We need a six-axis robot arm that works next to people and polishes small parts, 600 a year. We sell through dealers to labs and small workshops, and the dealers do the repairs, so they have to be able to change a board or a whole joint with hex keys. It has to carry 5 kg at the tool flange, polishing head included, reach 945 mm from the shoulder axis, and turn every joint at 180°/s. The base and the last two joints need a full turn each way. Repeat within ±0.05 mm. If the power fails at rest it may sag 30 mm at the flange, no more. No arm cables on the outside; the polishing head's own cables may hang free.

It runs from our 48 V cabinet, which gives 350 W steadily and 720 W for moments. It stands on optical tables with M6 holes on a 25 mm grid, or on our dealers' pedestals: four M8 on a 146 mm circle, with two 6 mm dowels opposite each other on that circle, midway between bolts. The tool side is ISO 9409-1-50-4-M6. The head drives a 25 mm felt bob on a 6 mm shank at 3000 rpm, leaned 30° off the last axis to suit existing fixtures, and has to measure how hard it presses down, up to 40 N. Expect polishing dust and splashes, so IP54, and 0 to 50 °C. Dealers will ask about ISO 10218-1. Two people lift it onto the table, so keep it under 30 kg with head and mounting.

Build cost should stay under 8,000 euros. We're a machining and assembly shop. Tooling has to pay back at a few hundred to two thousand parts a year, and one fitter must be able to build and test a joint on a bench.

---

**1. What the shoulder has to lift**

The worst static case is the arm stretched level. The payload gives 5 × 9.81 × 0.945 = 46 N m at the shoulder, J2. The arm's own weight adds an estimated 69, so J2 holds about 115 N m. At the elbow, J3, the payload's lever is 515 mm, and the total is about 50 N m. At J4 it is 147 mm, and even a head whose weight lies 100 mm beyond the flange asks for less than 15 N m. J1 stands upright and lifts nothing, but it carries the arm's overhang and has to stop its swing.

**2. Two drive sizes for six joints**

Each joint gets a hollow module of frameless motor and 100:1 strain wave gear. Motors in the base with belts would lighten the arm, but a joint could then not be tested alone on the bench.

| Joint | Needed at rest | Motor through gear, lasting / gear's repeated peak | Gear, full life | Bearing, tilt |
|---|---|---|---|---|
| J1 | swing only | 135 / 204 N m | 87 N m | 310 N m |
| J2 | 115 N m | 135 / 204 | 87 | 310 |
| J3 | about 50 | 135 / 204 | 87 | 156 |
| J4 to J6 | under 15 | 29 / 70 | 31 | 64 |

- The large motor gives 1.95 × 100 × 0.7 = 136.5 N m (taken as 135), the small one 0.42 × 100 × 0.7 = 29.
- One size throughout would be simpler. The small one can't lift J2's load. The large one has 1.1 kg more gear and motor; three of them in the wrist add 28 N m at J2, and 143 N m is more than J2's motor can hold for long.
- A hard stop of J1 passes its estimated 250 N m through J2's bearing as tilt. That is beyond the plain bearing's 156 N m, so J1 and J2 use a gear unit with a wider roller ring and the same motor.
- 180°/s is 30 rpm, or 3000 rpm at the motor. The large motor is rated for just that, the small one for 3800.

**3. Joints side by side, and the reach**

Forks at shoulder and elbow would support each axis on both sides, but need a second bearing and a different housing. Instead each T-shaped housing holds one module and drives its neighbour from one end. The upper arm stands 159 mm beside J1, and the elbow bend brings the forearm back almost over it. Reach is 430 + 368.5 + √(113.5² + 93²) = 945 mm.

The upper arm is a tube 104 mm across with a 3.5 mm wall. A 250 N m stop stresses its thin middle to about 9 MPa, so stiffness sets its size: the forearm's 73 mm tube would have a third of it. The forearm carries less and stays slim.

**4. A brake that needs little power**

A friction brake that opens its linings would need a magnet in every joint to work against the clamping spring, 170 N in the large size. Here a spring lifts a 7 mm pin between four spokes on the motor shaft, and a 12 V solenoid pushes it clear against only 1.7 N. That saves cost and heat.

A rigid catch would overload the gear, so the spoked wheel slips between two linings: 170 N × 2 faces × 0.35 × 17 mm = 2.0 N m, or 200 N m at the joint. Set within 15%, it still holds 170 N m against 115. The hardest stop, gear friction included, is estimated at 250 N m; the gear bears 300 for a moment.

One spoke pitch is 90° of motor, so a joint can sink 0.9° after the pin is freed. More spokes would cut the sag but leave the pin less time to rise.

**5. Measuring after the gear**

±0.05 mm at 945 mm is 11 seconds of arc. A reader on the motor alone misses the gear's wind-up. A tube fixed to the output therefore runs back through the motor and carries a second code ring. One board between the two rings holds both readers, each 0.3 mm from its ring.

**6. Wires through the middle**

The same tube, bored 14 mm in the large joints and 7 mm in the wrists, carries power and data from board to board, and a torque-off line to every drive board. At J1, J5 and J6 the wires run free for about 300 mm, partly coiled round the axis, and this length shares the twist of a full turn. The torque-off line alone enables each board's 12 V supply for gate driver and brake, so a stop doesn't depend on firmware.

**7. Dust, splashes and access**

A lip seal closes each joint gap and runs on the output flange's bare aluminium track, Ra 0.4. Hard anodising, which it needs against wear, isn't in the model yet. Foam gaskets, squeezed from 1.5 to 1 mm, seal the caps and the cover under the base. A cap comes off with three M3 screws and uncovers the drive board.

**8. Foot and polishing head**

The foot takes the pedestal's M8 circle directly. That circle doesn't fit a 25 mm grid, so a 196 mm adapter plate adds four M6 screws on a 125 mm square, with their heads just outside the 165 mm foot.

A bought force sensor sits on the ISO flange, and a slanted spacer gives the 30°. The spindle axis passes 31 + 9 + 37 = 77 mm from the sensor's centre, so 40 N loads it with 3.1 of its 8 N m; the rest is for the head's weight and side drag. A 100 W servo turns the collet chuck directly at 3000 rpm.

**Making it at 600 a year**

- Base, shoulder and elbow housings, both tubes and the elbow bend: sand-cast A356, T6. Pressure die-casting tools wouldn't pay back. Machined faces get at least 1.5 mm of stock. Risers and chills feed the cap screw bosses of base and shoulder, which the thin walls can't.
- Wrist housing: 1,800 a year of one shape are meant to pay for a gravity die.
- Base, flanges, rings, motor housings and carriers: turned 6061-T6.
- Motor shafts, brake hubs and pins: turned C45. Brake wheels and pressure plates: laser-cut spring steel.
- Caps: moulded PC-ABS, with sides drafted 2.5°.
- Bought: gears, motors, bearings, seals, code rings, solenoids, sensor, servo and chuck.

**Assembly and service**

1. Build the rotor shaft, rear carrier and slip clutch; join them in the motor housing.
2. Add gear, output flange with its tube, encoders, brake and bus. Run the module in and try its brake on the bench.
3. Screw the link rings to their housings, then bond the tubes on, with radial screws to hold them.
4. Screw each module's output flange to the neighbouring part, slide the next housing over it and screw it from the cap end.
5. Work from the base outward; fit drive boards, plug in, close the caps, then mount the head.

A joint comes apart in reverse: cap, drive board, housing, module.

**Check against the brief**

- Payload 5 kg: met at rest by the motor's rating, 115 against 135 N m at J2, or about 119 if the load's centre lies 100 mm beyond the flange. The head is an estimated 2.8 of the 5 kg. How far the 135 falls in a closed housing at 50 °C has to be worked out. Turning under that load without pause, the large gear would fall short of its full life; whether its mean load in working moves stays under 87 N m is to be tested.
- Reach: met, 945 mm.
- 180°/s: met by motor speed. Lifting the full load at full stretch takes 115 × 3.14 / 0.7 = 516 W, so only for moments; the controller limits power. Near people its limit of 250 mm/s leaves J2 at most 0.25 / 0.945 = 0.26 rad/s, or 15°/s, at full stretch.
- Full turns at J1, J5 and J6: met by the joints, 360° each way; how long the wires bear that twist in 300 mm is to be tested. Limits are in software, with no hard stops. J5 can turn right round only in poses where wrist and head clear the forearm. A full turn of J6 winds the head's hanging cables once round the head, at most 2 × (190 + 76) = 532 mm, so each needs 0.7 m of slack (the model shows only their first stretch); whether the loops stay clear of the bob is to be tested. A full turn of J1 or J5 winds the same cables round the base or the wrist; the slack for that depends on where the cabinet stands and has still to be set.
- ±0.05 mm: to be tested.
- Sag under 30 mm: missed by the sum. The spoke pitch at J2, J3 and J4 gives (945 + 515 + 147) × 0.0157 = 25 mm, and J2's clutch slips about 945 × 115 × 0.0157 / (250 − 115) = 13 mm in catching the arm; the solenoid's delay and any other slip come on top. Six spokes on the large brake wheel, with a stronger pin spring and solenoid, would bring these 38 mm down to 26, or to 29 with 250 × 0.85 for a weak clutch; power cuts at full stretch must show that the delay still fits under 30. At full speed, though, six spokes leave the pin under 2 ms to rise instead of 3.5, so the spring needs about 4 N instead of 1.7. A solenoid that overcomes this, its room under the caps and its 12 V supply have to be worked out.
- No outside arm cables: met.
- 48 V: met. 350 W, and 720 W for moments: to be tested in the real duty, with the spindle's draw of up to 2.5 A, or 120 W, included.
- Table, pedestal and ISO tool faces: met, with 125 mm as five grid steps, M8 and dowel holes on 146 mm, and four M6 on 50 mm.
- Bob, 3000 rpm, 30°: met. Pressing force to 40 N: within the sensor's range for a straight push; with side drag, to be tested.
- IP54: missed by the head as drawn, as two 8 mm key holes in the spindle housing stand open and need plugs; the rest is to be tested. Bare metal at the cover under the base would let in splashes that run beneath the foot, so a gasket lies there in a rebate 1 mm deeper than the cover's seat, and the foot still stands flat.
- 0 to 50 °C and ISO 10218-1: to be tested. With J2, J3 and J4 turning together at full stretch, the flange can hit someone at (0.945 + 0.515 + 0.147) × 3.14 = 5 m/s, so near people the controller holds every point of arm and head to 250 mm/s, which slows the work. Contact tests must show that speed and force are then safe, or set lower limits. The standard also wants stops, speed limit and software limits proved as safety functions, which is still to do.
- Under 30 kg: met by estimate, 27 kg.
- Repair with hex keys: met for joint modules and for the drive, filter and tool boards, though the filter board needs the arm off its mounting. Cable ties have to be cut as well, and reaching the one inside the elbow bend to free J3's module is to be tested. Missed for the encoder boards, which are changed with their module, and for the light board, which is shut in under the bonded light ring and is changed with the top cap. Will your dealers accept these as combined spares? The bonded tubes cover their ring screws, so a damaged tube is replaced together with the castings at both its ends.
- One fitter, one bench: the module is complete there but for its drive board, which the bench must supply; a first build has to show that one person manages.
- 8,000 euros: not costed. Two shared drive sizes, pin brakes and low-cost casting tools serve it. Quotes must settle it, and whether the gravity die and four cap moulds pay back.

The thinnest margin is the hard stop: with the clutch at its upper limit the gear sees up to 250 × 1.15 = 288 of 300 N m. A gear broken by it drops the arm, so the 250 must be measured on the bench, and the clutch's 15% narrowed if it is higher.

The model that follows still has the brake with four spokes. Next:

1. Before release: brake, contact tests, safety functions, hard stop, sealing, quotes, the cables' slack for J1 and J5, and all else left open above.
2. Meanwhile: your answer on the spare boards.

design.py (build123d, millimetres) builds the pieces and their assembly, and ends with product, the parts list, where each made piece names the folder of its shop programs. Its other words: bodies: what moves as one, the first standing still; joins: how the copies of a body hold; joints: a tree, each at 0 in the pose drawn; stops: copies that meet at the end of a range; couples: gears, screws, belts and cables; followers: pushed along until they touch; springs: their two ends; order: each copy with the way it comes from, and how far; show: about six seconds of the product at work; stands: false if it is held, hung or bolted down; mounted: what a wall, door or bench holds; yearly: how many are made in a year; spec: the ratings, loads, sizes and flows of such a product; drives: what moves each axis; tools: tool points with their payload; harnesses: wires and cables with their ends, holds and runs, cut to length; tolerances: datums, sizes and fits that matter, by piece. Part 1 of 4:

FILE: design.py
"""Six-axis collaborative arm, 5 kg payload and 945 mm reach, on an adapter plate, with a force sensor and a polishing spindle."""

import functools
import math
from collections import defaultdict
from types import SimpleNamespace as Sizes
from typing import NamedTuple

from build123d import *


# ---------------------------------------------------------------- axes and pose
SHOULDER_HEIGHT = 120  # J2 above the foot
UPPER_ARM = 430  # J2 to J3
FOREARM = 368.5  # J3 to J4
WRIST_SIDEWAYS = 115  # J5 beside J1
WRIST_STEP = 113.5  # J4 to J6, and forearm to J5
UPPER_ARM_LEAN = 4  # forward of upright
FOREARM_RISE = -11.7  # above level
WRIST_RISE = 5  # J5 axis above level
BASE_TURN = 35  # the foot's bolts against the arm's plane
FLANGE_TURN = 90  # the tool flange's dowel against the arm's plane
RATIO = 100
JOINT_SPEED = 180
PAYLOAD_KG = 5

# ---------------------------------------------------------------- screws: ISO 261 pitches, ISO 273 holes, ISO 4762 heads
# Cap screws are class 12.9; in aluminium they get the torque of class 8.8 (M3 1.3 N m, M4 3 N m).
# All machine screws go in with thread lock; those of the plastic caps have a nylon patch instead, and take 0.2 N m.
PITCH = {2: 0.4, 2.5: 0.45, 3: 0.5, 4: 0.7, 5: 0.8, 6: 1, 8: 1.25}
CLEAR = {2: 2.2, 2.5: 2.9, 3: 3.4, 4: 4.5, 5: 5.5, 6: 6.6, 8: 9}
HEAD = {2: 3.8, 2.5: 4.5, 3: 5.5, 4: 7, 5: 8.5, 6: 10, 8: 13}
KEY = {2: 1.5, 2.5: 2, 3: 2.5, 4: 3, 5: 4, 6: 5, 8: 6}
COUNTERBORE = {2: 4.3, 2.5: 5, 3: 6, 4: 7.5, 5: 9.5, 6: 11}
SUNK_HEAD = 2.24  # times the thread, ISO 10642
LEAD = 0.4  # lead-in chamfer
EDGE_BREAK = 0.3  # on milled edges that a hand meets
PILOT_PLAY = 0.04  # off a pilot or spigot
BOND_PLAY = 0.05  # in a bonded seat
JOURNAL_GRIP = 0.01  # on a ground bearing seat, k5 to m5
SLIP_PLAY = 0.01  # off a seat that slides into a bearing or hub, g6
RUBBER_GRIP = 0.2  # on a rubber bush

# ---------------------------------------------------------------- screwed faces between housings, rings and links
RING = 8.5  # width of a bright ring
JOINT_GAP = 0.5
PILOT_LENGTH, FACE_PLAY = 3, 0.12  # the play allows for a milled bore
FACE_SCREWS, FACE_SCREW_LENGTH = 12, 10
DOWEL, DOWEL_LENGTH, DOWEL_ANGLE = 3, 8, 30
SHOULDER_FACE = Sizes(od=130, pcd=120, pilot=110, m=4, lip=12)
ELBOW_FACE = Sizes(od=116, pcd=107, pilot=96, m=4, lip=12)
ARM_FACE = Sizes(od=112, pcd=102.5, pilot=92, m=4, lip=9.5)
WRIST_FACE = Sizes(od=86, pcd=78.5, pilot=68, m=3, lip=10)

# ---------------------------------------------------------------- drive modules; z counts from the output flange's face
# rated: the motor's lasting torque through a gear of 70%, within the gear's limit for mean torque (140 and 51 N m); peak: the gear's repeated peak;
# gear_rated: what the gear gives for its full life at 2000 rpm; tilt: the moment that its crossed rollers are rated for.
# The controller holds the arm to the supply's power, so full torque and full speed do not come together.
LARGE = Sizes(
    name="Large", gear="Large", size=25, gear_rated=87, rated=135, peak=204, tilt=156, motor_torque=1.95, motor_amps=16, motor_rpm=3000,
    output_z=4, output_d=62, output_t=14, output_pcd=46, output_m=6, output_n=8, output_thread=10.6, output_screw=16, roller=3.5,
    case_d=85, spline_d=85, spline_z=40, spline_t=10, spline_pcd=75, spline_turn=15, spline_screw=45, cup_d=63.5, boss_d=40,
    m=4, flange_d=97, flange_t=11, mount_pcd=91, mount_n=12, mount_screw=16, dowel_angles=(82.5, 277.5), ledge_t=7, can_d=82, carrier_m=3, carrier_screw=10, carrier_pcd=76,
    stator_d=70, stack=28, winding=5, gap_d=51, rotor_bore=40, rim=2,
    bearing="6805", shaft_d=25, bearing_d=37, bearing_t=7, seal_d=32, seal_t=4, shaft_bore=20.5,
    retainer_bore=34, retainer_d=51, retainer_t=2.5, retainer_pcd=44, retainer_m=2.5, retainer_screw=8,
    tube_d=19, tube_bore=14, tube_seal_d=27, tube_bearing="6703", journal_d=17, tube_bearing_d=23,
    wheel_root=22, spoke=7, pin_r=29, code_d=42, pillar_r=32.5, leads_r=31, leads_d=6, reader_r=38, board_r=43.5, grip_d=3.2,
    press=0.03, clip_t=1.5, clip_groove=26.6, clip_w=3.2, lining_d=40, clutch_force=170, clutch_d=37, clutch_strip=2 * 0.3,
    reader="iC-MU150", code_pole=1.5, motor_pairs=40,
    bus_amps=9, notch=7, sockets=dict(brake=11.5, port=25.5, motor=-16, encoders=-32),
    grams=dict(case=470, output=320, spline=190, cup=70, cam=152, stack=310, windings=85, rotor=165, preload=0.45, clutch=2.1, tube_bearing=4))
SMALL = Sizes(
    name="Small", gear="Small", size=17, gear_rated=31, rated=29, peak=70, tilt=64, motor_torque=0.42, motor_amps=4.4, motor_rpm=3800,
    output_z=2, output_d=42, output_t=9, output_pcd=30, output_m=4, output_n=8, output_thread=6.8, output_screw=10, roller=2.5,
    case_d=62, spline_d=60, spline_z=32.5, spline_t=6.5, spline_pcd=54, spline_turn=15, spline_screw=35, cup_d=43.2, boss_d=27.2,
    m=3, flange_d=70, flange_t=8, mount_pcd=65, mount_n=9, mount_screw=12, dowel_angles=(), ledge_t=5, can_d=58, carrier_m=2, carrier_screw=8, carrier_pcd=54,
    stator_d=50, stack=14, winding=4, gap_d=35, rotor_bore=26, rim=1.6,
    bearing="6803", shaft_d=17, bearing_d=26, bearing_t=5, seal_d=23, seal_t=3, shaft_bore=12.5,
    retainer_bore=23.5, retainer_d=36, retainer_t=2, retainer_pcd=32, retainer_m=2, retainer_screw=6,
    tube_d=11, tube_bore=7, tube_seal_d=17, tube_bearing="6700", journal_d=10, tube_bearing_d=15,
    wheel_root=15, spoke=5, pin_r=19.6, code_d=30, pillar_r=22.5, leads_r=22, leads_d=4, reader_r=28, board_r=37, grip_d=2.2,
    press=0.025, clip_t=1.2, clip_groove=19, clip_w=2.6, lining_d=28, clutch_force=60, clutch_d=27, clutch_strip=2 * 0.18,
    reader="iC-MU", code_pole=1.28, motor_pairs=32,
    bus_amps=4, notch=5, sockets=dict(brake=8.8, port=19.4, light=31.3, motor=-14, encoders=-27.5),
    grams=dict(case=235, output=95, spline=65, cup=28, cam=55, stack=69, windings=43, rotor=49, preload=0.3, clutch=0.7, tube_bearing=1.9))
# J1 and J2 carry the whole arm on their output bearings: the large motor and gear, in a unit with a wider ring of thicker rollers.
SHOULDER_DRIVE = Sizes(**{**vars(LARGE), "gear": "Shoulder", "tilt": 310, "output_d": 74, "output_pcd": 58, "roller": 4.2, "case_d": 102, "spline_pcd": 91, "spline_turn": 0,
                          "grams": LARGE.grams | dict(case=750, output=455, spline=300)})
GEARS = (SHOULDER_DRIVE, LARGE, SMALL)
SPLINE_SCREWS, SPLINE_PILOT = 12, 2
MOUNT_DOWEL, MOUNT_DOWEL_LENGTH, MOUNT_DOWEL_HOLE = 4, 24, 4.05  # pressed through the large motor's flange, it stands in the housing's ledge and the shoulder gear's spline
SPLINE_DOWEL_HOLE = 4.1  # wider, as the pilot centres the bought spline; the output encoder sees any creep here
SEAL_LAND, SEAL_PLAY, JOINT_SEAL_T = 3.5, 0.5, 5  # the output flange's track that the joint seal runs on, and the gap on both its sides
SEAL_LEAD_ANGLE, FLANGE_LEAD = 25, 0.4  # cones lead the seal's lip onto its track, and past the motor's flange, which is 2 smaller or more
CAM_HUB, CAM_SCREW, CAM_SCREW_ANGLES = 5, (3, 5), (0, 180)  # the wave generator's hub and its set screws, which get 0.4 N m
CAM_FLAT, CAM_FLAT_W = 0.5, 3.2  # they stand in flats of the motor shaft, whose walls stop the cam along it
TUBE_SEAL_T, TUBE_BEARING_T, TUBE_STOP, TUBE_GRIP = 4, 4, 1, 0.04  # the cable tube is pressed into the output flange, up to a stop
AIR_GAP, MAGNET_OVERHANG, SLOTS, POLES = 0.6, 2, 18, 20
SEAL_WEB, WAVE_ROOM, CLUTCH_ROOM = 0.8, 1, 1.5  # the rooms are the working heights of the front bearing's and the clutch's wave springs
WAVE_PRELOAD = 0.1  # they are 1.2 to 1.5 higher when free, and drawn only this far into what they press
RETAINER_ANGLES, RETAINER_NIP = (60, 180, 300), 0.1  # the rear bearing takes the gear's thrust both ways; it stands proud of its seat, so that the retainer clamps it
CARRIER_FLANGE, CARRIER_LIP = 4, 1.3
HUB_Z, HUB_WALL, HUB_FLANGE, HUB_LIP = -CARRIER_LIP, 2, 1, 0.8  # this and the heights below count from the rear carrier's top
WHEEL_Z, WHEEL_T, WHEEL_SPOKES = 5.6, 1.5, 4
BRAKE_GAP = 0.8  # between the running spokes and the released pin
# The wheel slips between two linings at 2 N m (small: 0.5); each clutch is tried on the bench, and its shim is chosen to bring it within 15%.
# That holds 1.7 times the 115 N m of arm and payload at J2. Their hardest stop puts 250 N m on the gear, its friction included; it bears 300 for a moment.
LINING_T, SHIM_T, PRESSURE_T = 0.5, 0.5, 1
HUB_FLAT, PRESSURE_PLAY = 0.6, 0.1  # two flats on the hub turn the pressure plate, so that nothing slides on the spring
PRESSURE_Z = WHEEL_Z - LINING_T - PRESSURE_T
SHIM_Z, HUB_FLANGE_Z = PRESSURE_Z - CLUTCH_ROOM - SHIM_T, WHEEL_Z + WHEEL_T + LINING_T
HUB_FLAT_END = WHEEL_Z - 0.1
CODE_PILOT = 1  # centres the motor's code ring
HUB_TOP = HUB_FLANGE_Z + HUB_FLANGE + CODE_PILOT
TUBE_BEARING_Z = HUB_TOP - HUB_LIP - TUBE_BEARING_T
OUTPUT_CODE_Z, CODE_HUB, SET_SCREW_Z, SET_SCREW, SET_SCREW_ANGLES = 14, 3.6, 2.1, (2, 3), (80, 170)  # hub and screws count from the cable tube's shoulder
PIN_D, PIN_STEM, PIN_DEPTH, PIN_STROKE, PIN_HOLLOW = 7, 2, 5, 2.5, 4
GUIDE_D, GUIDE_SEAT, GUIDE_GRIP, GUIDE_TOP, GUIDE_VENT = 10, 9, 0.03, 8, 2
SPRING_OD, SPRING_WIRE, SPRING_FITTED, SPRING_FREE, SPRING_COILS = 3.6, 0.35, 6.5, 11, 12  # 0.7 N braked, 1.7 N released: at full speed the pin rises 1.2 or more between two spokes
SOLENOID_D, SOLENOID_LENGTH, SOLENOID_M, SOLENOID_PITCH, SOLENOID_WATTS = 16, 11, 8, 0.75, 6
PILLAR, SHORT_PILLAR, PILLAR_STUD, PILLAR_M, PILLAR_ANGLES = 11, 6, 6, 2.5, (35, 135, 225)
LEADS_ANGLE, READER_PLUG_ANGLE = 325, 280
BOARD_T, BOARD_HOLE, DRIVE_PLATE_T, SPACER, POST_SCREW = 1.6, 2.7, 2.5, 4, 4
OUTPUT_PAIRS, NONIUS_STEP = 32, 3.6  # the output ring's second track has one pole pair less, and lies this far inside the first
READER_T, READER_GAP = 0.9, 0.3  # the shim under the output ring is chosen on the bench, to bring its gap within 0.1
MOTOR_CODE_FACE, OUTPUT_CODE_FACE = PILLAR - READER_T - READER_GAP, PILLAR + BOARD_T + READER_T + READER_GAP
CODE_T = MOTOR_CODE_FACE - HUB_FLANGE_Z - HUB_FLANGE
ANCHOR_W, ANCHOR_T, ANCHOR_REACH, ANCHOR_SADDLE = 6, 1.6, 6.5, 3  # a screwed tie anchor: its saddle lies this far beside the screw
GROMMET_HOLE, GROMMET_LIP, BUS_SLOT, BUS_SLOT_ANGLE = 9, 0.8, 4, 85
BUS_SOCKET_X, PORT_SOCKET_X = -16.5, 0.6
PEG, MICRO_FIT_PEG, MINI_FIT_PEG = 3, 4.6, 6.6  # a header's peg, and how far it stands behind the mouth
MICRO_FIT_PEGS, MINI_FIT_PEGS = {6: 0, 8: 4.7, 10: 7.7}, 8.4  # between the pegs of a Micro-Fit header, by its pins, and of the six-pin Mini-Fit
PAD_AT, PAD_SIZE, FET_HEIGHT = (-23.5, -12), (9, 13, 1.1), 0.9  # thermal pad under a large bridge
HEAT_LEG, HEAT_HEAD_Z, HEAT_SCREW_AT = 9, 16.5, (-31, -9.5)  # the block that leads its heat into the rear carrier
# A large board's port socket has ten pins and its fused joint socket eight, so that their leads can't change places.
BUS_PINS = {"Filter": ["+48V", "GND", "CANH", "STO", "+48V", "GND", "CANL", ""], "Large": ["+48V", "GND", "CANH", "STO", "", "+48V", "GND", "CANL", "", ""],
            "Small": ["+48V", "GND", "CANH", "", "STO", "CANL"], "Tool": ["+48V", "GND", "CANH", "CANL"]}
JOINT_PINS = {"Large": ["+48V_A", "GND", "CANH", "STO", "+48V_B", "GND", "CANL", ""], "Small": ["+48V", "GND", "CANH", "+48V_TOOL", "STO", "CANL"]}  # a net with a suffix has a fuse of its own
MOTOR_PINS, BRAKE_PINS = ["PHASE_U", "PHASE_V", "PHASE_W"], ["+12V", "BRAKE"]
ENCODER_PINS, LIGHT_PINS = ["+12V", "GND", "CLK1", "DATA1", "CLK2", "DATA2"], ["+12V", "GND", "LIGHT", "KEY"]
INLET_PINS = ["CANH", "GND", "+48V_IN", "CANL", "STO", ""]
TOOL_PINS, TEACH_PINS = ["+24V", "DI1", "DI2", "DO1", "DO2", "AI1", "AI2", "GND"], ["FREE", "GND", "POINT", "GND"]
DRIVE_PLATE_Z = PILLAR + BOARD_T + SHORT_PILLAR
DRIVE_PLATE_TOP = DRIVE_PLATE_Z + DRIVE_PLATE_T
DRIVE_BOARD_Z = DRIVE_PLATE_TOP + SPACER
HEAT_TOP = DRIVE_BOARD_Z - FET_HEIGHT - PAD_SIZE[2]
for d in GEARS:
    d.case_z = d.output_z + 2.5
    d.motor_z = d.spline_z + d.spline_t
    d.spline_face = d.motor_z - SPLINE_PILOT * (d is SHOULDER_DRIVE)  # where the gear seats on the motor housing
    d.flange_top = d.motor_z + d.flange_t
    d.front_bearing_z = d.motor_z + d.seal_t + SEAL_WEB + WAVE_ROOM
    d.floor = d.front_bearing_z + d.bearing_t - 1
    d.stack_z = d.floor + 1 + d.winding
    d.carrier_z = d.stack_z + d.stack + d.winding + 1
    d.rear_bearing_z = d.carrier_z - RETAINER_NIP
    d.top = d.rear_bearing_z + d.bearing_t + CARRIER_LIP
    d.can_top = d.top - CARRIER_FLANGE
    d.seat_d = d.shaft_d - 1  # wave generator and brake hub
    d.hub_d = d.seat_d + 2 * HUB_WALL
    d.clip_z = SHIM_Z - d.clip_t
    d.spline_head_z = d.case_z + 4.5
    d.tube_seat, d.code_seat, d.code_shim_d = d.tube_d + 2, d.journal_d - 1, d.journal_d + 2
    d.shaft_z = d.spline_z + 0.5 - CAM_HUB - 0.5
    d.cam_screw_z = d.spline_z + 0.5 - CAM_HUB / 2
    d.tube_seal_z = d.shaft_z - TUBE_SEAL_T - 0.5

# ---------------------------------------------------------------- housings: origin where the axes cross, z toward the cap, x toward the side port
CROWN = 1  # the barrels swell by this at the port
BASE_HOUSING = Sizes(name="Base", drive=SHOULDER_DRIVE, out_face=SHOULDER_FACE, port_face=SHOULDER_FACE, out=76, port=74, sink=0, track=110, seal_d=120, track_lead=2.75,
                     seam=58, slant=9, top=86, wall=4, blend=3, screw_r=56, edge=6, rim=12, cap_wall=2.5)
SHOULDER_HOUSING = Sizes(**{**vars(BASE_HOUSING), "name": "Shoulder", "port": 67.5})
ELBOW_HOUSING = Sizes(name="Elbow", drive=LARGE, out_face=ELBOW_FACE, port_face=ARM_FACE, out=59, port=60.5, sink=15, track=99, seal_d=107, track_lead=2.75,
                      seam=48.5, slant=9, top=69, wall=4, blend=3, screw_r=49, edge=6, rim=12, cap_wall=2.5)
WRIST_HOUSING = Sizes(name="Wrist", drive=SMALL, out_face=WRIST_FACE, port_face=WRIST_FACE, out=55, port=WRIST_STEP - 55 - RING - JOINT_GAP, sink=0, track=72, seal_d=80, track_lead=2.25,
                      seam=36.5, slant=10, top=55, wall=3.5, blend=2, screw_r=35, edge=4, rim=11, cap_wall=2)
TOP_CAP = Sizes(**{**vars(WRIST_HOUSING), "name": "Top", "top": 68})
MOUTH_LIP, SEAT_LENGTH = 8, 6
LEDGE_RELIEF = 0.7  # round the screw heads on the ledge
STOCK = 1.5  # machining stock on castings
CAP_SCREW_ANGLES = (0, 120, 240)
BOSS_R, BOSS_DEPTH, BOSS_SEAT_D, BOSS_SEAT = 5, 13, 7, 1.5  # cap screw bosses
GASKET_T, GASKET_ROOM = 1.5, 1  # closed-cell foam, squeezed by a third
CAP_DISH, CAP_WELL, CAP_DRAFT = 2, 6.2, 2.5
LENS_OD, LENS_ID, LENS_T = 62, 44, 2
LENS_CORNER = 0.25  # in the light ring's rebate, within the ring's play
LIGHT_FLOOR, LIGHT_BOARD_R, LIGHT_SOCKET_X, LIGHT_SCREWS = 59, 28, 11, ((0, 16), (0, -16))
LIGHT_WINDOW = (4, 24, -7, 7)  # x and y of the opening for the light board's plug
KEY_SWITCH_HEIGHT, KEY_GAP, KEY_SQUEEZE, KEY_SUNK = 2.5, 0.4, 0.7, 0.3

# ---------------------------------------------------------------- links
BAND_W, BAND_T = 10.5, 0.8  # the groove
BAND_WALL = 1.3  # a band is drawn as cut, into its groove's floor; stretched on by about 1%, it stands 0.5 proud
# The tubes are bonded on their spigots with epoxy, on bare faces; a brake stop shears it with under 2 MPa.
LINK_M, LINK_PLAY = 4, 0.1  # radial screws under the bands, which clock a tube and hold it while it cures, and the room for the epoxy
SPIGOT_WALL = 6
UPPER_TUBE_D, UPPER_WALL, UPPER_FLARE, UPPER_TAPER, UPPER_COLLAR = 104, 3.5, (15, 33), 110, 15
FORE_TUBE_D, FORE_WALL, FORE_COLLAR = 73, 3.5, 10
SHOULDER_LINK = Sizes(name="Shoulder", face=SHOULDER_FACE, spigot=110, length=18, run_out=3, screw_z=7.5, band_d=130, n=12, screw=14)
ELBOW_LINK = Sizes(name="Elbow", face=ARM_FACE, spigot=92, length=22, run_out=7, screw_z=8.5, band_d=111, n=12, screw=14)
WRIST_LINK = Sizes(name="Wrist", face=WRIST_FACE, spigot=62, length=23, run_out=7, screw_z=16.5, band_d=74, n=8, screw=12)
BEND_LINK = Sizes(**{**vars(WRIST_LINK), "length": 32, "screw_z": 8.5})
TIE_MOUNT, UPPER_TIE_Z, BEND_TIE_Z = (14, 8, 4.5), 160, 12
BEND_REACH, BEND_WALL = 68, 4  # J3 to the forearm's seam
SIDE_STEP = BASE_HOUSING.port + RING + JOINT_GAP + SHOULDER_HOUSING.out  # upper arm beside J1
ELBOW_STEP = SIDE_STEP + WRIST_STEP - WRIST_SIDEWAYS  # forearm beside the upper arm
BEND_DEPTH = ELBOW_STEP - ELBOW_HOUSING.out - JOINT_GAP - RING
UPPER_LENGTH = UPPER_ARM - SHOULDER_HOUSING.port - ELBOW_HOUSING.port - 2 * RING
FORE_LENGTH = FOREARM - BEND_REACH - WRIST_HOUSING.port - RING

# ---------------------------------------------------------------- foot
PLATE_D, PLATE_T, PLATE_SQUARE, PLATE_COUNTER = 196, 15, 125, 6.5
TABLE_M, TABLE_SCREW = 6, 16  # into the M6 grid of an optical table, length
TABLE_Z = TABLE_SCREW - PLATE_T + PLATE_COUNTER  # the table's top, above the screws' tips
FOOT_D, FOOT_PCD, FOOT_RIM, FOOT_FLARE, FOOT_M = 165, 146, 12, 28, 8
FOOT_HEIGHT = SHOULDER_HEIGHT - BASE_HOUSING.out - JOINT_GAP - RING
FOOT_POCKET, FOOT_POCKET_CORNER, FOOT_POCKET_BACK, FOOT_SEAT = 44, 12, 65.5, 10
COVER_X, COVER_SIZE, COVER_REBATE, COVER_WINDOW = -20, (60, 74, 7), (58, 59, 8), (52, 53, 5)  # length, width and corner radius; the rebate holds the gasket
COVER_T, COVER_DEPTH, COVER_PLAY, COVER_M = 5, 5.3, 0.4, 3
COVER_SCREWS = [(x, y) for x in (-19, 19) for y in (-32, 32)]
FOOT_FLOOR = COVER_DEPTH + 3.5
FOOT_DOWEL, FOOT_DOWEL_ANGLES, FOOT_SPOT, FOOT_SPOT_Z = 6, (135, 315), 12, 15
FOOT_SLOT = 1.5  # the first dowel's hole is this much longer along the radius
SOCKET_ANGLE, SOCKET_Z, SOCKET_R, SOCKET_M, SOCKET_PITCH, SOCKET_SPOT = 45, 17, 63.5, 16, 1.5, 22
FILTER_X, FILTER_L, FILTER_W, FILTER_SCREWS = -12, 32, 50, ((-4, 21), (-4, -21), (-28, 0))
FILTER_SOCKET_Y, EARTH_AT, FOOT_TIE_X = 9, (18, -24), 18

# ---------------------------------------------------------------- tool flange, ISO 9409-1-50-4-M6
TOOL_BODY, TOOL_FACE, TOOL_POCKET = 23, 29, 17.5
ISO_PILOT, ISO_PCD, ISO_RECESS, ISO_RECESS_DEPTH, ISO_M, ISO_DOWEL = 63, 50, 31.5, 6, 6, 6
ISO_PILOT_PLAY = 0.02  # the middle of h8
TOOL_PORT_Z, TOOL_PORT_R, TOOL_PORT_M, TOOL_PORT_PITCH, TOOL_PORT_SPOT = -13, 41, 8, 0.75, 12
TOOL_SOCKET_ANGLE, TOOL_BUTTON_ANGLES = 30, (-20, -40)
TOOL_SCREW_ANGLES = range(0, 360, 60)  # from the tool's side, so that the flange comes off alone
TOOL_BOARD_R, TOOL_BOARD_X, TOOL_BUS_X, TOOL_SOCKET_Y, TOOL_BOARD_SCREWS = 32, 4, -14, 19, ((-11, 24), (-11, -24))
TOOL_POST_AT = (16, -10)  # for the tie anchor

# ---------------------------------------------------------------- polishing tool; z counts from the sensor's tool face
SENSOR_D, SENSOR_T, SENSOR_BASE, SENSOR_SKIRT, SENSOR_PLATE = 71, 24, 3, 5, 6
SENSOR_PCD, SENSOR_M, SENSOR_PILOT = 38, 5, 25
TOOL_DOWEL_LENGTH, SPACER_DOWEL_AT = 12, (-28, 0, 0)
TOOL_TILT = 30
TOOL_W = 76
SPACER_T, SPACER_POCKET, SPACER_FLOOR = 48, 52, 10
SLANT_OUT = 31  # the spacer's slanted face from the middle of the sensor
SLANT_T, SLANT_TOP = 9, 36
SPINDLE_W, SPINDLE_L, SPINDLE_DROP = 74, 82, 7
SLANT_SCREW_Y, SLANT_SCREW_Z, SPINDLE_SCREW_Z = 31, 10, (-25, -66)  # clear of the motor's and the straps' threads
STRAP_W, STRAP_T, STRAP_PITCH, STRAP_ANGLE, STRAP_Z = 17, 2, 27, 45, -18
SERVO_W, SERVO_L, SERVO_PILOT, SERVO_PCD, SERVO_FLANGE, SERVO_SHAFT, SERVO_SHAFT_L = 60, 60, 50, 70, 7, 11, 30
SERVO_CAP, SERVO_SEAM, SERVO_PANEL, SERVO_LID, SERVO_SCREW_R = 17, 0.8, 34, 22, 25
COUPLING_D, COUPLING_Z, COUPLING_ROOM = 26, (-18, -52), 48
SPINDLE_BEARING = (12, 28, 8)  # 6001
CHUCK_D, CHUCK_END, NUT_END, TIP_END, TIP_D, TIP_EDGE = 24, -132, -146, -161, 25, 2
CHUCK_FLUTES, FLUTE_W, FLUTE_DEPTH, FLUTE_LENGTH = 8, 3, 0.8, 30

UP, DOWN = (0, 0, 1), (0, 0, -1)
ON_FLOOR = (Align.CENTER, Align.CENTER, Align.MIN)


# ================================================================ sketches and holes that many pieces share
def sin(angle):
    return math.sin(math.radians(angle))


def cos(angle):
    return math.cos(math.radians(angle))


def tan(angle):
    return math.tan(math.radians(angle))


def polar(r, angle, z=0):
    return (r * cos(angle), r * sin(angle), z)


def spaced(count, first=None):
    """Evenly spaced angles, half a step off the x axis unless the first is given."""
    return [(180 / count if first is None else first) + k * 360 / count for k in range(count)]


def contour(corners):
    """Lines and arcs (start, end, radius; plus turns left) round corners (a, b), (a, b, chamfer) or (a, b, -fillet)."""
    stops = []
    for k, corner in enumerate(corners):
        here, size = Vector(*corner[:2]), (corner[2] if len(corner) > 2 else 0)
        back, on = ((Vector(*corners[j % len(corners)][:2]) - here).normalized() for j in (k - 1, k + 1))
        reach = size if size >= 0 else -size / tan(back.get_angle(on) / 2)
        stops.append((here + back * reach, 0))
        if size:
            stops.append((here + on * reach, math.copysign(size, on.cross(back).Z) if size < 0 else 0))
    return [((a.X, a.Y), (b.X, b.Y), r) for (a, _), (b, r) in zip(stops, stops[1:] + stops[:1]) if (b - a).length > 1e-6]


def sketch_of(corners, plane=Plane.XZ):
    with BuildSketch(plane) as sketch:
        with BuildLine():
            for start, end, radius in contour(corners):
                RadiusArc(start, end, -radius) if radius else Line(start, end)
        make_face()
    return sketch.sketch


def ring_section(bore, outside, z0, z1, edge=0):
    return [(bore / 2, z0), (outside / 2, z0, edge), (outside / 2, z1, edge), (bore / 2, z1)]


def turned(section, holes=()):
    """A half section revolved about z, then drilled."""
    with BuildPart() as piece:
        revolve(sketch_of(section), Axis.Z)
        if holes:
            add(cutters(holes), mode=Mode.SUBTRACT)
    return piece.part


class Drilled(NamedTuple):
    at: tuple  # the middle of its mouth
    way: tuple  # into the metal
    d: float
    deep: float  # at full diameter
    blind: bool = False  # ends in the drill's point
    tap: float = 0
    pitch: float = 0
    thread: float = 0  # depth
    counter: tuple = ()  # diameter and depth of a counterbore
    sink: float = 0  # diameter of a countersink
    ream: bool = False


def clearance(at, way, m, deep, counter=0):
    return Drilled(at, way, CLEAR[m], deep, counter=(COUNTERBORE[m], counter) if counter else ())


def countersunk(at, way, m, deep):
    return Drilled(at, way, CLEAR[m], deep, sink=SUNK_HEAD * m + 0.8)


def tapped(at, way, m, thread, blind=True, pitch=0, counter=()):
    pitch = pitch or PITCH[m]
    return Drilled(at, way, round(m - pitch, 2), thread + blind * (1.5 * pitch + 0.25), blind, m, pitch, thread, counter)


def reamed(at, way, d, deep, blind=True):
    return Drilled(at, way, d, deep, blind, ream=True)


def cutters(holes):
    solids = []
    for hole in holes:
        r = (hole.tap or hole.d) / 2
        side = [(r, -1)]
        if hole.counter:
            side = [(hole.counter[0] / 2, -0.01), (hole.counter[0] / 2, hole.counter[1]), (r, hole.counter[1])]
        if hole.sink:
            side = [(hole.sink / 2 + 0.2, -0.2), (r, hole.sink / 2 - r)]
        if hole.tap and hole.blind:
            side += [(r, hole.thread), (r := hole.d / 2, hole.thread)]
        end = [(r, hole.deep), (0, hole.deep + r / tan(70))] if hole.blind else [(r, hole.deep + 0.01), (0, hole.deep + 0.01)]
        outline = Wire.make_polygon([(a, 0, b) for a, b in [(0, side[0][1]), *side, *end]])
        solids.append(Plane(hole.at, z_dir=hole.way).location * Solid.revolve(Face(outline), 360, Axis.Z))
    return solids


def spot(place, x=0, y=0, z=0):
    return tuple(round(v, 4) for v in (place * Pos(x, y, z)).position)


def way(place, x=0, y=0, z=0):
    return tuple(round(v, 7) for v in (place * Pos(x, y, z)).position - place.position)


def frame(origin, x, z):
    return Plane(origin, x_dir=x, z_dir=z).location


def port_holes(face, place):
    """Threads and dowel hole in a screwed face that looks along the z of place."""
    inward = way(place, z=-1)
    return [*(tapped(spot(place, *polar(face.pcd / 2, a)), inward, face.m, 1.5 * face.m + 1.5) for a in spaced(FACE_SCREWS)),
            reamed(spot(place, *polar(face.pcd / 2, DOWEL_ANGLE)), inward, DOWEL, DOWEL_LENGTH / 2 + 1)]


def ring_holes(face):
    return [*(clearance(polar(face.pcd / 2, a, RING), DOWN, face.m, RING, face.m + 0.5) for a in spaced(FACE_SCREWS)),
            Drilled(polar(face.pcd / 2, DOWEL_ANGLE), UP, DOWEL + 0.1, DOWEL_LENGTH / 2 + 1, True)]


def spigot_holes(link, place):
    """Radial threads in a spigot that stands on the origin of place."""
    return [tapped(spot(place, *polar(link.spigot / 2, a, link.screw_z)), way(place, *polar(-1, a)), LINK_M, SPIGOT_WALL + 1, False) for a in spaced(link.n, 0)]


def socket_holes(link, place):
    return [countersunk(spot(place, *polar(link.band_d / 2 - BAND_T, a, link.screw_z)), way(place, *polar(-1, a)), LINK_M, (link.band_d - link.spigot) / 2) for a in spaced(link.n, 0)]


# ================================================================ housings and caps
def barrel_r(h, z):
    return h.out_face.od / 2 + CROWN * (1 - (z / h.out) ** 2)


def seam_plane(h, lift=0):
    return Plane((0, 0, h.seam), x_dir=(cos(h.slant), 0, sin(h.slant)), z_dir=(-sin(h.slant), 0, cos(h.slant))).offset(lift)


def port_place(h):
    return frame((h.port, 0, 0), (0, 1, 0), (1, 0, 0))


def module_z(h):
    return -(h.out + JOINT_GAP + RING + h.sink)


def ledge_z(h):
    """Where the module's bolt flange seats."""
    return module_z(h) + h.drive.flange_top


def boss_seats(h):
    return [polar(h.screw_r, a, round(h.seam + h.screw_r * cos(a) * tan(h.slant) - BOSS_SEAT, 1)) for a in CAP_SCREW_ANGLES]


def housing_skin(h, stock=0):
    """Crowned barrel and side port, blended, and cut off at the output, port and cap faces."""
    with BuildPart() as skin:
        with BuildSketch(Plane.XZ.rotated((0, 0, 180))):
            with BuildLine():
                side = ThreePointArc(*[(barrel_r(h, z), z) for z in (-h.out - stock, 0, h.out + 5)])
                Polyline(side @ 1, (0, h.out + 5), (0, -h.out - stock), side @ 0)
            make_face()
        revolve(axis=Axis.Z)
        with BuildSketch(Plane((0, 0, 0), x_dir=DOWN, z_dir=(1, 0, 0))):
            Circle(h.port_face.od / 2)
        extrude(amount=h.port + 10)
        fillet([e for e in skin.edges().filter_by(GeomType.BSPLINE)], h.blend)
        split(bisect_by=Plane.YZ.offset(h.port + stock), keep=Keep.BOTTOM)
        split(bisect_by=seam_plane(h, stock), keep=Keep.BOTTOM)
    return skin.part


def housing_room(h, past=2):
    """What the sand core leaves: the barrel's room with its ledge, the port, and the way out of all three mouths."""
    d, r, ledge = h.drive, h.out_face.od / 2 - h.wall + 0.4, ledge_z(h)
    mouth, seat, neck = h.track / 2 + SEAL_PLAY - STOCK, d.flange_d / 2 - STOCK, d.can_d / 2 + 0.5 - STOCK
    low, high, lip = ledge - SEAT_LENGTH, ledge + d.ledge_t + STOCK, h.port - h.port_face.lip
    with BuildPart() as room:
        with BuildSketch(Plane.YZ):
            Circle(h.port_face.od / 2 - h.wall - 0.5)
            with Locations((0, (low + high) / 2)):
                Rectangle(2 * r, high - low, mode=Mode.SUBTRACT)
        extrude(amount=lip)
        revolve(sketch_of([(0, -h.out - past), (mouth, -h.out - past), (mouth, MOUTH_LIP - h.out), (r, MOUTH_LIP - h.out + 3, -3), (r, low), (seat, low),
                           (seat, ledge - STOCK, -2), (neck, ledge - STOCK), (neck, high), (r, high), (r, h.top + past), (0, h.top + past)], Plane.XZ.rotated((0, 0, 180))), Axis.Z)
        split(bisect_by=Plane.YZ.offset(lip), keep=Keep.BOTTOM)
        with BuildSketch(Plane.YZ.offset(lip)):
            Circle(h.port_face.pilot / 2 - STOCK)
        extrude(amount=h.port_face.lip + past)
        for angle, seat_at in zip(CAP_SCREW_ANGLES, boss_seats(h)):
            extrude(boss_sketch(h, angle, seat_at[2] + BOSS_SEAT - BOSS_DEPTH), h.top + past, mode=Mode.SUBTRACT)
    return room.part


def boss_sketch(h, angle, z):
    with BuildSketch(Plane.XY.offset(z)) as boss:
        with Locations(polar(h.screw_r + BOSS_R, angle)):
            SlotCenterToCenter(2 * BOSS_R, 2 * BOSS_R, rotation=angle)
    return boss.sketch


def housing_bores(h):
    """Half section of what is machined from the output end: the seal's seat, the mouth, the module's seat, and both faces of the ledge."""
    d, ledge, mouth = h.drive, ledge_z(h), h.track / 2 + SEAL_PLAY
    back, seat, neck = ledge + d.ledge_t, d.flange_d / 2, d.can_d / 2 + 0.5
    return [(0, -h.out), (h.seal_d / 2 + 0.5, -h.out), (h.seal_d / 2, 0.5 - h.out), (h.seal_d / 2, JOINT_SEAL_T - h.out), (mouth, JOINT_SEAL_T - h.out), (mouth, ledge - SEAT_LENGTH),
            (seat, ledge - SEAT_LENGTH, 0.5), (seat, ledge), (neck, ledge), (neck, back), (seat + LEDGE_RELIEF, back), (seat + LEDGE_RELIEF, back + 3), (0, back + 3)]


def mount_holes(h):
    d = h.drive
    return [clearance(polar(d.mount_pcd / 2, a, ledge_z(h)), UP, d.m, d.ledge_t) for a in spaced(d.mount_n)]


def ledge_dowel_holes(h):
    d = h.drive
    return [reamed(polar(d.mount_pcd / 2, a, ledge_z(h)), UP, MOUNT_DOWEL_HOLE, d.ledge_t, False) for a in d.dowel_angles]


def cap_threads(h):
    return [tapped((x, y, z + 3), DOWN, 3, 3 + 7, counter=(BOSS_SEAT_D, 3)) for x, y, z in boss_seats(h)]


def housing(h):
    pilot, lip = h.port_face.pilot / 2, h.port_face.lip
    with BuildPart() as piece:
        add(housing_skin(h))
        add(housing_room(h), mode=Mode.SUBTRACT)
        revolve(sketch_of(housing_bores(h), Plane.YZ), Axis.Z, mode=Mode.SUBTRACT)
        revolve(sketch_of([(h.port, 0), (h.port, pilot + LEAD), (h.port - LEAD, pilot), (h.port - lip, pilot), (h.port - lip, 0)], Plane.XY), Axis.X, mode=Mode.SUBTRACT)
        add(cutters(mount_holes(h) + ledge_dowel_holes(h) + cap_threads(h) + port_holes(h.port_face, port_place(h))), mode=Mode.SUBTRACT)
    return piece.part


def make_base_housing():
    return housing(BASE_HOUSING)


def make_shoulder_housing():
    return housing(SHOULDER_HOUSING)


def make_elbow_housing():
    return housing(ELBOW_HOUSING)


def make_wrist_housing():
    return housing(WRIST_HOUSING)


def cap_screws(h):
    """For each screw: the boss's foot, the height of the head's seat, and the length."""
    found = []
    for foot in boss_seats(h):
        length = max(n for n in (12, 16, 20, 25, 30) if foot[2] + n - 6 <= h.top - 3.5)
        found.append((foot, foot[2] + length - 6, length))
    return found


def cap_section(h, inset):
    """Half section of the cap's outside, or of its room if inset is the wall."""
    low, r, top = h.seam - 12, h.out_face.od / 2, h.top - inset
    foot = barrel_r(h, h.seam) + 12 * tan(CAP_DRAFT) - inset
    side = [(0, low), (foot, low), (foot - (top - low) * tan(CAP_DRAFT), top, inset - h.edge)]
    if h is not TOP_CAP:
        return side + [(r - h.rim, top, -4), (r - h.rim - 4, top - CAP_DISH, -4), (0, top - CAP_DISH)]
    corner = h.cap_wall / 2
    if inset:
        return side + [(LENS_OD / 2 + 1.3, top, -corner), (LENS_OD / 2 + 1, LIGHT_FLOOR - inset, -corner - inset), (0, LIGHT_FLOOR - inset)]
    return side + [(LENS_OD / 2 + 0.1, top), (LENS_OD / 2 + 0.05, top - LENS_T, -LENS_CORNER), (LENS_OD / 2 - 1, top - LENS_T), (LENS_OD / 2 - 1.2, LIGHT_FLOOR, -corner), (0, LIGHT_FLOOR)]


def cap_skin(h):
    """All that the mould's cavity forms."""
    with BuildPart() as skin:
        revolve(sketch_of(cap_section(h, 0), Plane.YZ), Axis.Z)
        for (x, y, _), seat, _ in cap_screws(h):
            with Locations((x, y, seat)):
                Cone(CAP_WELL / 2, CAP_WELL / 2 + (h.top - seat) * tan(1), h.top - seat, align=ON_FLOOR, mode=Mode.SUBTRACT)
    return skin.part


def cap(h):
    with BuildPart() as piece:
        add(cap_skin(h))
        revolve(sketch_of(cap_section(h, h.cap_wall), Plane.YZ), Axis.Z, mode=Mode.SUBTRACT)
        split(bisect_by=seam_plane(h, GASKET_ROOM))
        for (x, y, foot), seat, _ in cap_screws(h):
            bore, tip, well, top = CLEAR[3] / 2, BOSS_SEAT_D / 2 - 0.2, CAP_WELL / 2, h.top - h.cap_wall + 0.6
            with Locations((x, y, 0)):
                add(turned([(bore + (seat - foot) * tan(0.6), foot), (tip, foot), (tip + (seat - foot) * tan(0.6), seat - 3.5), (well + 1.2, seat - 1), (well + 1.4, top),
                            (well + 0.5, top), (well + 0.5, top - 0.3), (well + (top - 0.3 - seat) * tan(1), top - 0.3), (well, seat), (bore, seat)]))
        if h is TOP_CAP:
            revolve(sketch_of([(0, h.top), *cap_section(h, 0)[3:]], Plane.YZ), Axis.Z, mode=Mode.SUBTRACT)
            x0, x1, y0, y1 = LIGHT_WINDOW
            with BuildSketch(Plane.XY.offset(LIGHT_FLOOR)):
                with Locations(((x0 + x1) / 2, (y0 + y1) / 2)):
                    RectangleRounded(x1 - x0, y1 - y0, 1)
            extrude(amount=-h.cap_wall, mode=Mode.SUBTRACT)
            with Locations(*[(x, y, LIGHT_FLOOR - 5) for x, y in LIGHT_SCREWS]):
                Cone(2.3, 2.4, 4, align=ON_FLOOR)
                Cylinder(0.85, 5, align=ON_FLOOR, mode=Mode.SUBTRACT)
    return piece.part


def make_shoulder_cap():
    return cap(SHOULDER_HOUSING)


def make_elbow_cap():
    return cap(ELBOW_HOUSING)


def make_wrist_cap():
    return cap(WRIST_HOUSING)


def make_top_cap():
    return cap(TOP_CAP)


def gasket_sketch(h):
    """A slightly oblong ring, as the slanted seam is, with an ear round each boss."""
    r = barrel_r(h, h.seam) - 0.5
    longer = 2 * r * (1 / cos(h.slant) - 1)
    with BuildSketch() as flat:
        SlotCenterToCenter(longer, 2 * r)
        SlotCenterToCenter(longer, 2 * r - 6.2, mode=Mode.SUBTRACT)
        with Locations(*[(x / cos(h.slant), y) for x, y, _ in boss_seats(h)]):
            Circle(BOSS_SEAT_D / 2 + 3.1)
            Circle(BOSS_SEAT_D / 2, mode=Mode.SUBTRACT)
        inside = flat.face().inner_wires().sort_by(SortBy.LENGTH)[-1]
        fillet([v for ear in inside.edges().filter_by(GeomType.CIRCLE) if ear.radius < BOSS_SEAT_D for v in ear.vertices() if math.hypot(v.X, v.Y) > r - 3.2], 1)
    return flat.sketch


def plate_of(sketch, thickness, holes=()):
    with BuildPart() as piece:
        extrude(sketch, thickness, UP)
        if holes:
            add(cutters(holes), mode=Mode.SUBTRACT)
    return piece.part


def make_shoulder_gasket():
    return plate_of(gasket_sketch(SHOULDER_HOUSING), GASKET_T)


def make_elbow_gasket():
    return plate_of(gasket_sketch(ELBOW_HOUSING), GASKET_T)


def make_wrist_gasket():
    return plate_of(gasket_sketch(WRIST_HOUSING), GASKET_T)


def light_ring_sketch():
    with BuildSketch() as flat:
        Circle(LENS_OD / 2 - 0.2)
        Circle(LENS_ID / 2, mode=Mode.SUBTRACT)
    return flat.sketch


def make_light_ring():
    return plate_of(light_ring_sketch(), LENS_T)


def pause_button_section():
    """A silicone key that stands on the light board, squeezed by a tenth under the light ring, which guards it. A finger dents its top, and the pip presses the switch."""
    r, top = LENS_ID / 2 - 0.2, TOP_CAP.top - LIGHT_FLOOR - BOARD_T + KEY_SQUEEZE
    face = top - KEY_SUNK
    return [(0, pip := KEY_SWITCH_HEIGHT + KEY_GAP + KEY_SQUEEZE), (1.5, pip), (1.8, face - 2), (r - 1.8, face - 2, -0.5), (r - 1.5, 0), (r + 1.2, 0),
            (r + 1.1, top - LENS_T), (r, top - LENS_T), (r - 0.1, face, -1), (0, face)]


def make_pause_button():
    return turned(pause_button_section())


# ================================================================ rings and links
def output_flange_section(h):
    d, f, z = h.drive, h.out_face, -h.sink
    pilot, room, recess, floor = (f.pilot - FACE_PLAY) / 2, d.case_d / 2 + SEAL_PLAY, (d.output_d + PILOT_PLAY) / 2, z + d.output_z
    seat, hole, nose = d.tube_seat / 2, d.tube_d / 2 + 0.2, RING + SEAL_LAND + round(h.track_lead / tan(SEAL_LEAD_ANGLE), 1)
    return [(seat, z - PILOT_LENGTH, LEAD), (pilot, z - PILOT_LENGTH, LEAD), (pilot, 0), (f.od / 2, 0, LEAD), (f.od / 2, RING, LEAD), (h.track / 2, RING),
            (h.track / 2, RING + SEAL_LAND, -2), (h.track / 2 - h.track_lead, nose), (room, nose, 0.3), (room, z + d.case_z - 1, -0.5), (recess, z + d.case_z - 1, LEAD),
            (recess, floor), (hole, floor), (hole, floor - TUBE_STOP), (seat, floor - TUBE_STOP)]


def output_flange_holes(h):
    d, face = h.drive, h.out_face
    for_tool = [tapped(polar(face.pcd / 2, a), UP, face.m, 6.3) for a in TOOL_SCREW_ANGLES if d is SMALL]
    return ring_holes(face) + for_tool + [clearance(polar(d.output_pcd / 2, a, -h.sink - PILOT_LENGTH), UP, d.output_m, PILOT_LENGTH + d.output_z) for a in spaced(d.output_n)]


def make_shoulder_output_flange():
    return turned(output_flange_section(SHOULDER_HOUSING), output_flange_holes(SHOULDER_HOUSING))


def make_elbow_output_flange():
    return turned(output_flange_section(ELBOW_HOUSING), output_flange_holes(ELBOW_HOUSING))


def make_wrist_output_flange():
    return turned(output_flange_section(WRIST_HOUSING), output_flange_holes(WRIST_HOUSING))


def link_ring_section(link):
    f, bore, spigot = link.face, link.spigot / 2 - SPIGOT_WALL, (link.spigot - LINK_PLAY) / 2
    pilot = (f.pilot - FACE_PLAY) / 2
    return [(bore, -PILOT_LENGTH, 1), (pilot, -PILOT_LENGTH, LEAD), (pilot, 0), (f.od / 2, 0, LEAD), (f.od / 2, RING, LEAD), (spigot, RING),
            (spigot, RING + link.length, 0.8), (bore, RING + link.length, 1)]


def link_ring_holes(link):
    return ring_holes(link.face) + spigot_holes(link, Pos(0, 0, RING))


def make_shoulder_link_ring():
    return turned(link_ring_section(SHOULDER_LINK), link_ring_holes(SHOULDER_LINK))

def make_elbow_link_ring():
    return turned(link_ring_section(ELBOW_LINK), link_ring_holes(ELBOW_LINK))


def make_wrist_link_ring():
    return turned(link_ring_section(WRIST_LINK), link_ring_holes(WRIST_LINK))


def band_section(link, outside=0, wall=BAND_WALL):
    return ring_section(link.band_d - 2 * wall, link.band_d + outside, -BAND_W / 2, BAND_W / 2)


def make_shoulder_band():
    return turned(band_section(SHOULDER_LINK))


def make_elbow_band():
    return turned(band_section(ELBOW_LINK))


def make_forearm_band():
    return turned(band_section(BEND_LINK))


def far_end(length):
    return frame((0, 0, length), (1, 0, 0), DOWN)


def upper_arm_sides(stock=0):
    """Outside and inside of the casting, each from the shoulder to the elbow."""
    a, b, r, end = SHOULDER_LINK, ELBOW_LINK, UPPER_TUBE_D / 2, UPPER_LENGTH
    outside = [(a.band_d / 2, -stock), (a.band_d / 2, UPPER_FLARE[0] + 2, -10), (r, UPPER_FLARE[1], -12), (r, end - UPPER_TAPER, -900), (b.band_d / 2, end - UPPER_COLLAR), (b.band_d / 2, end + stock)]
    inside = [(a.spigot / 2 - STOCK, -stock), (a.spigot / 2 - STOCK, UPPER_FLARE[0] + 8, -6), (r - UPPER_WALL, UPPER_FLARE[1] - 1, -10), (r - UPPER_WALL, end - UPPER_TAPER, -900),
              (b.band_d / 2 - UPPER_WALL - 0.6, end - b.length - 16, -10), (b.spigot / 2 - STOCK, end - b.length - 1), (b.spigot / 2 - STOCK, end + stock)]
    return outside, inside


def forearm_sides(stock=0):
    """The same, from the elbow to the wrist."""
    r, end, socket, collar = FORE_TUBE_D / 2, FORE_LENGTH, WRIST_LINK.spigot / 2 - STOCK, WRIST_FACE.od / 2 - 1
    outside = [(r, -stock), (r, end - FORE_COLLAR + 1, -4), (collar, end - 3, -3), (collar, end + stock)]
    inside = [(socket, -stock), (socket, BEND_LINK.length + 1), (r - FORE_WALL, BEND_LINK.length + 12, -10), (r - FORE_WALL, end - WRIST_LINK.length - 12, -10),
              (socket, end - WRIST_LINK.length - 1), (socket, end + stock)]
    return outside, inside


def socket_section(link):
    r = link.spigot / 2
    return [(0, 0), (r + 0.5, 0), (r, 0.5), (r, link.length + link.run_out), (0, link.length + link.run_out)]


def link_tube(sides, near, far, length):
    outside, inside = sides
    with BuildPart() as tube:
        revolve(sketch_of(outside + inside[::-1], Plane.XZ.rotated((0, 0, 15))), Axis.Z)
        for link, place in ((near, Location()), (far, far_end(length))):
            with Locations(place * Rot(0, 0, 15)):
                add(turned(socket_section(link)), mode=Mode.SUBTRACT)
                with Locations((0, 0, link.screw_z)):
                    add(turned(band_section(link, 4, BAND_T)), mode=Mode.SUBTRACT)
            add(cutters(socket_holes(link, place)), mode=Mode.SUBTRACT)
    return tube.part


def make_upper_arm():
    return link_tube(upper_arm_sides(), SHOULDER_LINK, ELBOW_LINK, UPPER_LENGTH)


def make_forearm():
    return link_tube(forearm_sides(), BEND_LINK, WRIST_LINK, FORE_LENGTH)


BEND_END = frame((BEND_REACH, 0, -BEND_DEPTH), (0, 1, 0), (1, 0, 0))
BEND_NECK = ELBOW_HOUSING.sink + PILOT_LENGTH + 1  # straight, round the sunk output flange
BEND_ROWS = ((0, -BEND_NECK, 0, 58), (0, -29, 5, 57.5), (2, -42, 16, 55.5), (6, -57, 30, 52), (14, -71, 45, 47), (25, -82, 60, 42), (39, -88, 75, 38.5),
             (54, -BEND_DEPTH, 86, 36.8), (BEND_REACH - 4, -BEND_DEPTH, 90, FORE_TUBE_D / 2))  # x, z, turn and radius of each round section
BEND_THROAT = (0, 1, 4, 5, 2.5, 0.5, 0, 0, 0)  # keeps the wall even where the sections cut it aslant


def bend_loft(wall):
    sections = []
    for (x, z, turn, r), throat in zip(BEND_ROWS, BEND_THROAT):
        shift = throat / 2 if wall else 0
        with BuildSketch(Plane((x, 0, z), x_dir=(cos(turn), 0, sin(turn)), z_dir=(sin(turn), 0, -cos(turn)))) as section:
            with Locations((-shift, 0)):
                Circle(r - wall - shift)
        sections.append(section.sketch)
    with BuildPart() as body:
        loft(sections)
    return body.part


def bend_skin(stock=0):
    spigot, r = (BEND_LINK.spigot - LINK_PLAY) / 2 + stock, FORE_TUBE_D / 2
    with BuildPart() as skin:
        add(bend_loft(0))
        add(turned(ring_section(0, ELBOW_FACE.od, -BEND_NECK, 2 * stock)))
        with Locations(BEND_END * Rot(0, 0, 90)):
            add(turned([(0, -4), (r, -4), (r, stock), (spigot, 2 * stock), (spigot, BEND_LINK.length + 2 * stock, 0 if stock else LEAD), (0, BEND_LINK.length + 2 * stock)]))
    return skin.part


def bend_room(past=2):
    mouth, bore = ELBOW_FACE.pilot / 2 - STOCK, BEND_LINK.spigot / 2 - SPIGOT_WALL
    with BuildPart() as room:
        add(bend_loft(BEND_WALL))
        add(turned([(0, -BEND_NECK), (ELBOW_FACE.od / 2 - BEND_WALL, -BEND_NECK), (mouth, -ELBOW_FACE.lip), (mouth, past), (0, past)]))
        with Locations(BEND_END * Rot(0, 0, 90)):
            add(turned([(0, -4), (bore + 3, -4), (bore, -1), (bore, BEND_LINK.length + past), (0, BEND_LINK.length + past)]))
    return room.part


def make_elbow_bend():
    pilot = ELBOW_FACE.pilot / 2
    with BuildPart() as bend:
        add(bend_skin())
        add(bend_room(), mode=Mode.SUBTRACT)
        revolve(sketch_of([(0, 0), (pilot + LEAD, 0), (pilot, -LEAD), (pilot, 2 - BEND_NECK), (0, 2 - BEND_NECK)]), Axis.Z, mode=Mode.SUBTRACT)
        add(cutters(port_holes(ELBOW_FACE, Location()) + spigot_holes(BEND_LINK, BEND_END)), mode=Mode.SUBTRACT)
    return bend.part


# ================================================================ foot and tool flange
COVER_PLACE = Rot(0, 0, SOCKET_ANGLE) * Pos(COVER_X, 0)
COVER_RECESS = (COVER_SIZE[0] + 2 * COVER_PLAY, COVER_SIZE[1] + 2 * COVER_PLAY, COVER_SIZE[2])
FILTER_PLACE = Rot(0, 0, SOCKET_ANGLE) * Pos(FILTER_X, 0, COVER_DEPTH)
EARTH_PLACE = Rot(0, 0, SOCKET_ANGLE) * Pos(*EARTH_AT, FOOT_FLOOR)
FOOT_POST = Rot(0, 0, SOCKET_ANGLE) * Pos(FOOT_TIE_X, FILTER_SOCKET_Y - ANCHOR_REACH, FOOT_FLOOR)
SLOT_PLACE = Rot(0, 0, FOOT_DOWEL_ANGLES[0]) * Pos(FOOT_PCD / 2, 0)
PLATE_SCREWS = [polar(PLATE_SQUARE / math.sqrt(2), a, PLATE_T) for a in spaced(4, 0)]


def adapter_plate_section():
    return ring_section(0, PLATE_D, 0, PLATE_T, 1)


def adapter_plate_holes():
    return [*(clearance(at, DOWN, TABLE_M, PLATE_T, PLATE_COUNTER) for at in PLATE_SCREWS),
            *(tapped(polar(FOOT_PCD / 2, a, PLATE_T), DOWN, FOOT_M, PLATE_T, False) for a in spaced(4, 0)),
            *(reamed(polar(FOOT_PCD / 2, a, PLATE_T), DOWN, FOOT_DOWEL, 9) for a in FOOT_DOWEL_ANGLES)]


def make_adapter_plate():
    return turned(adapter_plate_section(), adapter_plate_holes())


def base_section():
    neck, bore = SHOULDER_FACE.od / 2, SHOULDER_FACE.pilot / 2
    return [(0, 0), (FOOT_D / 2, 0, 0.5), (FOOT_D / 2, FOOT_RIM, -2), (neck, FOOT_FLARE, -8), (neck, FOOT_HEIGHT, LEAD),
            (bore, FOOT_HEIGHT, LEAD), (bore, FOOT_FLOOR, -1), (0, FOOT_FLOOR)]


def base_holes():
    outside = FOOT_D / 2
    return [*port_holes(SHOULDER_FACE, Pos(0, 0, FOOT_HEIGHT)),
            *(clearance(polar(FOOT_PCD / 2, a), UP, FOOT_M, FOOT_SEAT) for a in spaced(4, 0)),
            reamed(polar(FOOT_PCD / 2, FOOT_DOWEL_ANGLES[1]), UP, FOOT_DOWEL, FOOT_SPOT_Z + 2),
            *(tapped(spot(COVER_PLACE, x, y, COVER_DEPTH), UP, COVER_M, FOOT_FLOOR - COVER_DEPTH, False) for x, y in COVER_SCREWS),
            tapped(spot(EARTH_PLACE, z=-FOOT_FLOOR), UP, 4, FOOT_FLOOR, False), tapped(spot(FOOT_POST, z=-FOOT_FLOOR), UP, PILLAR_M, FOOT_FLOOR, False, counter=(4, FOOT_FLOOR - PILLAR_STUD)),
            tapped(polar(outside, SOCKET_ANGLE, SOCKET_Z), polar(-1, SOCKET_ANGLE), SOCKET_M, outside - SHOULDER_FACE.pilot / 2 + 1, False, SOCKET_PITCH, (SOCKET_SPOT, outside - SOCKET_R))]


def make_base():
    with BuildPart() as base:
        revolve(sketch_of(base_section()), Axis.Z)
        with BuildSketch(Plane.XY.offset(FOOT_SEAT)):
            with PolarLocations(FOOT_POCKET_BACK + FOOT_POCKET / 2, 4):
                RectangleRounded(FOOT_POCKET, FOOT_POCKET, FOOT_POCKET_CORNER)
        extrude(amount=FOOT_HEIGHT, mode=Mode.SUBTRACT)
        with Locations(*[polar(FOOT_PCD / 2, a, FOOT_SPOT_Z) for a in FOOT_DOWEL_ANGLES]):
            Cylinder(FOOT_SPOT / 2, FOOT_HEIGHT, align=ON_FLOOR, mode=Mode.SUBTRACT)
        with BuildSketch(Plane(SLOT_PLACE)):
            SlotCenterToCenter(FOOT_SLOT, FOOT_DOWEL)
        extrude(amount=FOOT_SPOT_Z, mode=Mode.SUBTRACT)
        for size, deep in ((COVER_RECESS, COVER_DEPTH), (COVER_REBATE, COVER_DEPTH + GASKET_ROOM), (COVER_WINDOW, FOOT_FLOOR)):
            with BuildSketch(Plane(COVER_PLACE)):
                RectangleRounded(*size)
            extrude(amount=deep, mode=Mode.SUBTRACT)
        add(cutters(base_holes()), mode=Mode.SUBTRACT)
    return base.part


def base_cover_sketch():
    with BuildSketch() as flat:
        RectangleRounded(*COVER_SIZE)
    return flat.sketch


def base_cover_holes():
    return [*(countersunk((x, y, 0), UP, COVER_M, COVER_T) for x, y in COVER_SCREWS),
            *(tapped((x + FILTER_X - COVER_X, y, 0), UP, PILLAR_M, COVER_T, False) for x, y in FILTER_SCREWS)]


def make_base_cover():
    """It carries the filter board out through the underside."""
    return plate_of(base_cover_sketch(), COVER_T, base_cover_holes())


def base_gasket_sketch():
    length, width, corner = COVER_REBATE
    with BuildSketch() as flat:
        RectangleRounded(length - 0.4, width - 0.4, corner - 0.2)
        RectangleRounded(*COVER_WINDOW, mode=Mode.SUBTRACT)
    return flat.sketch


def make_base_gasket():
    """The cover seats on metal round it, which sets the squeeze."""
    return plate_of(base_gasket_sketch(), GASKET_T)
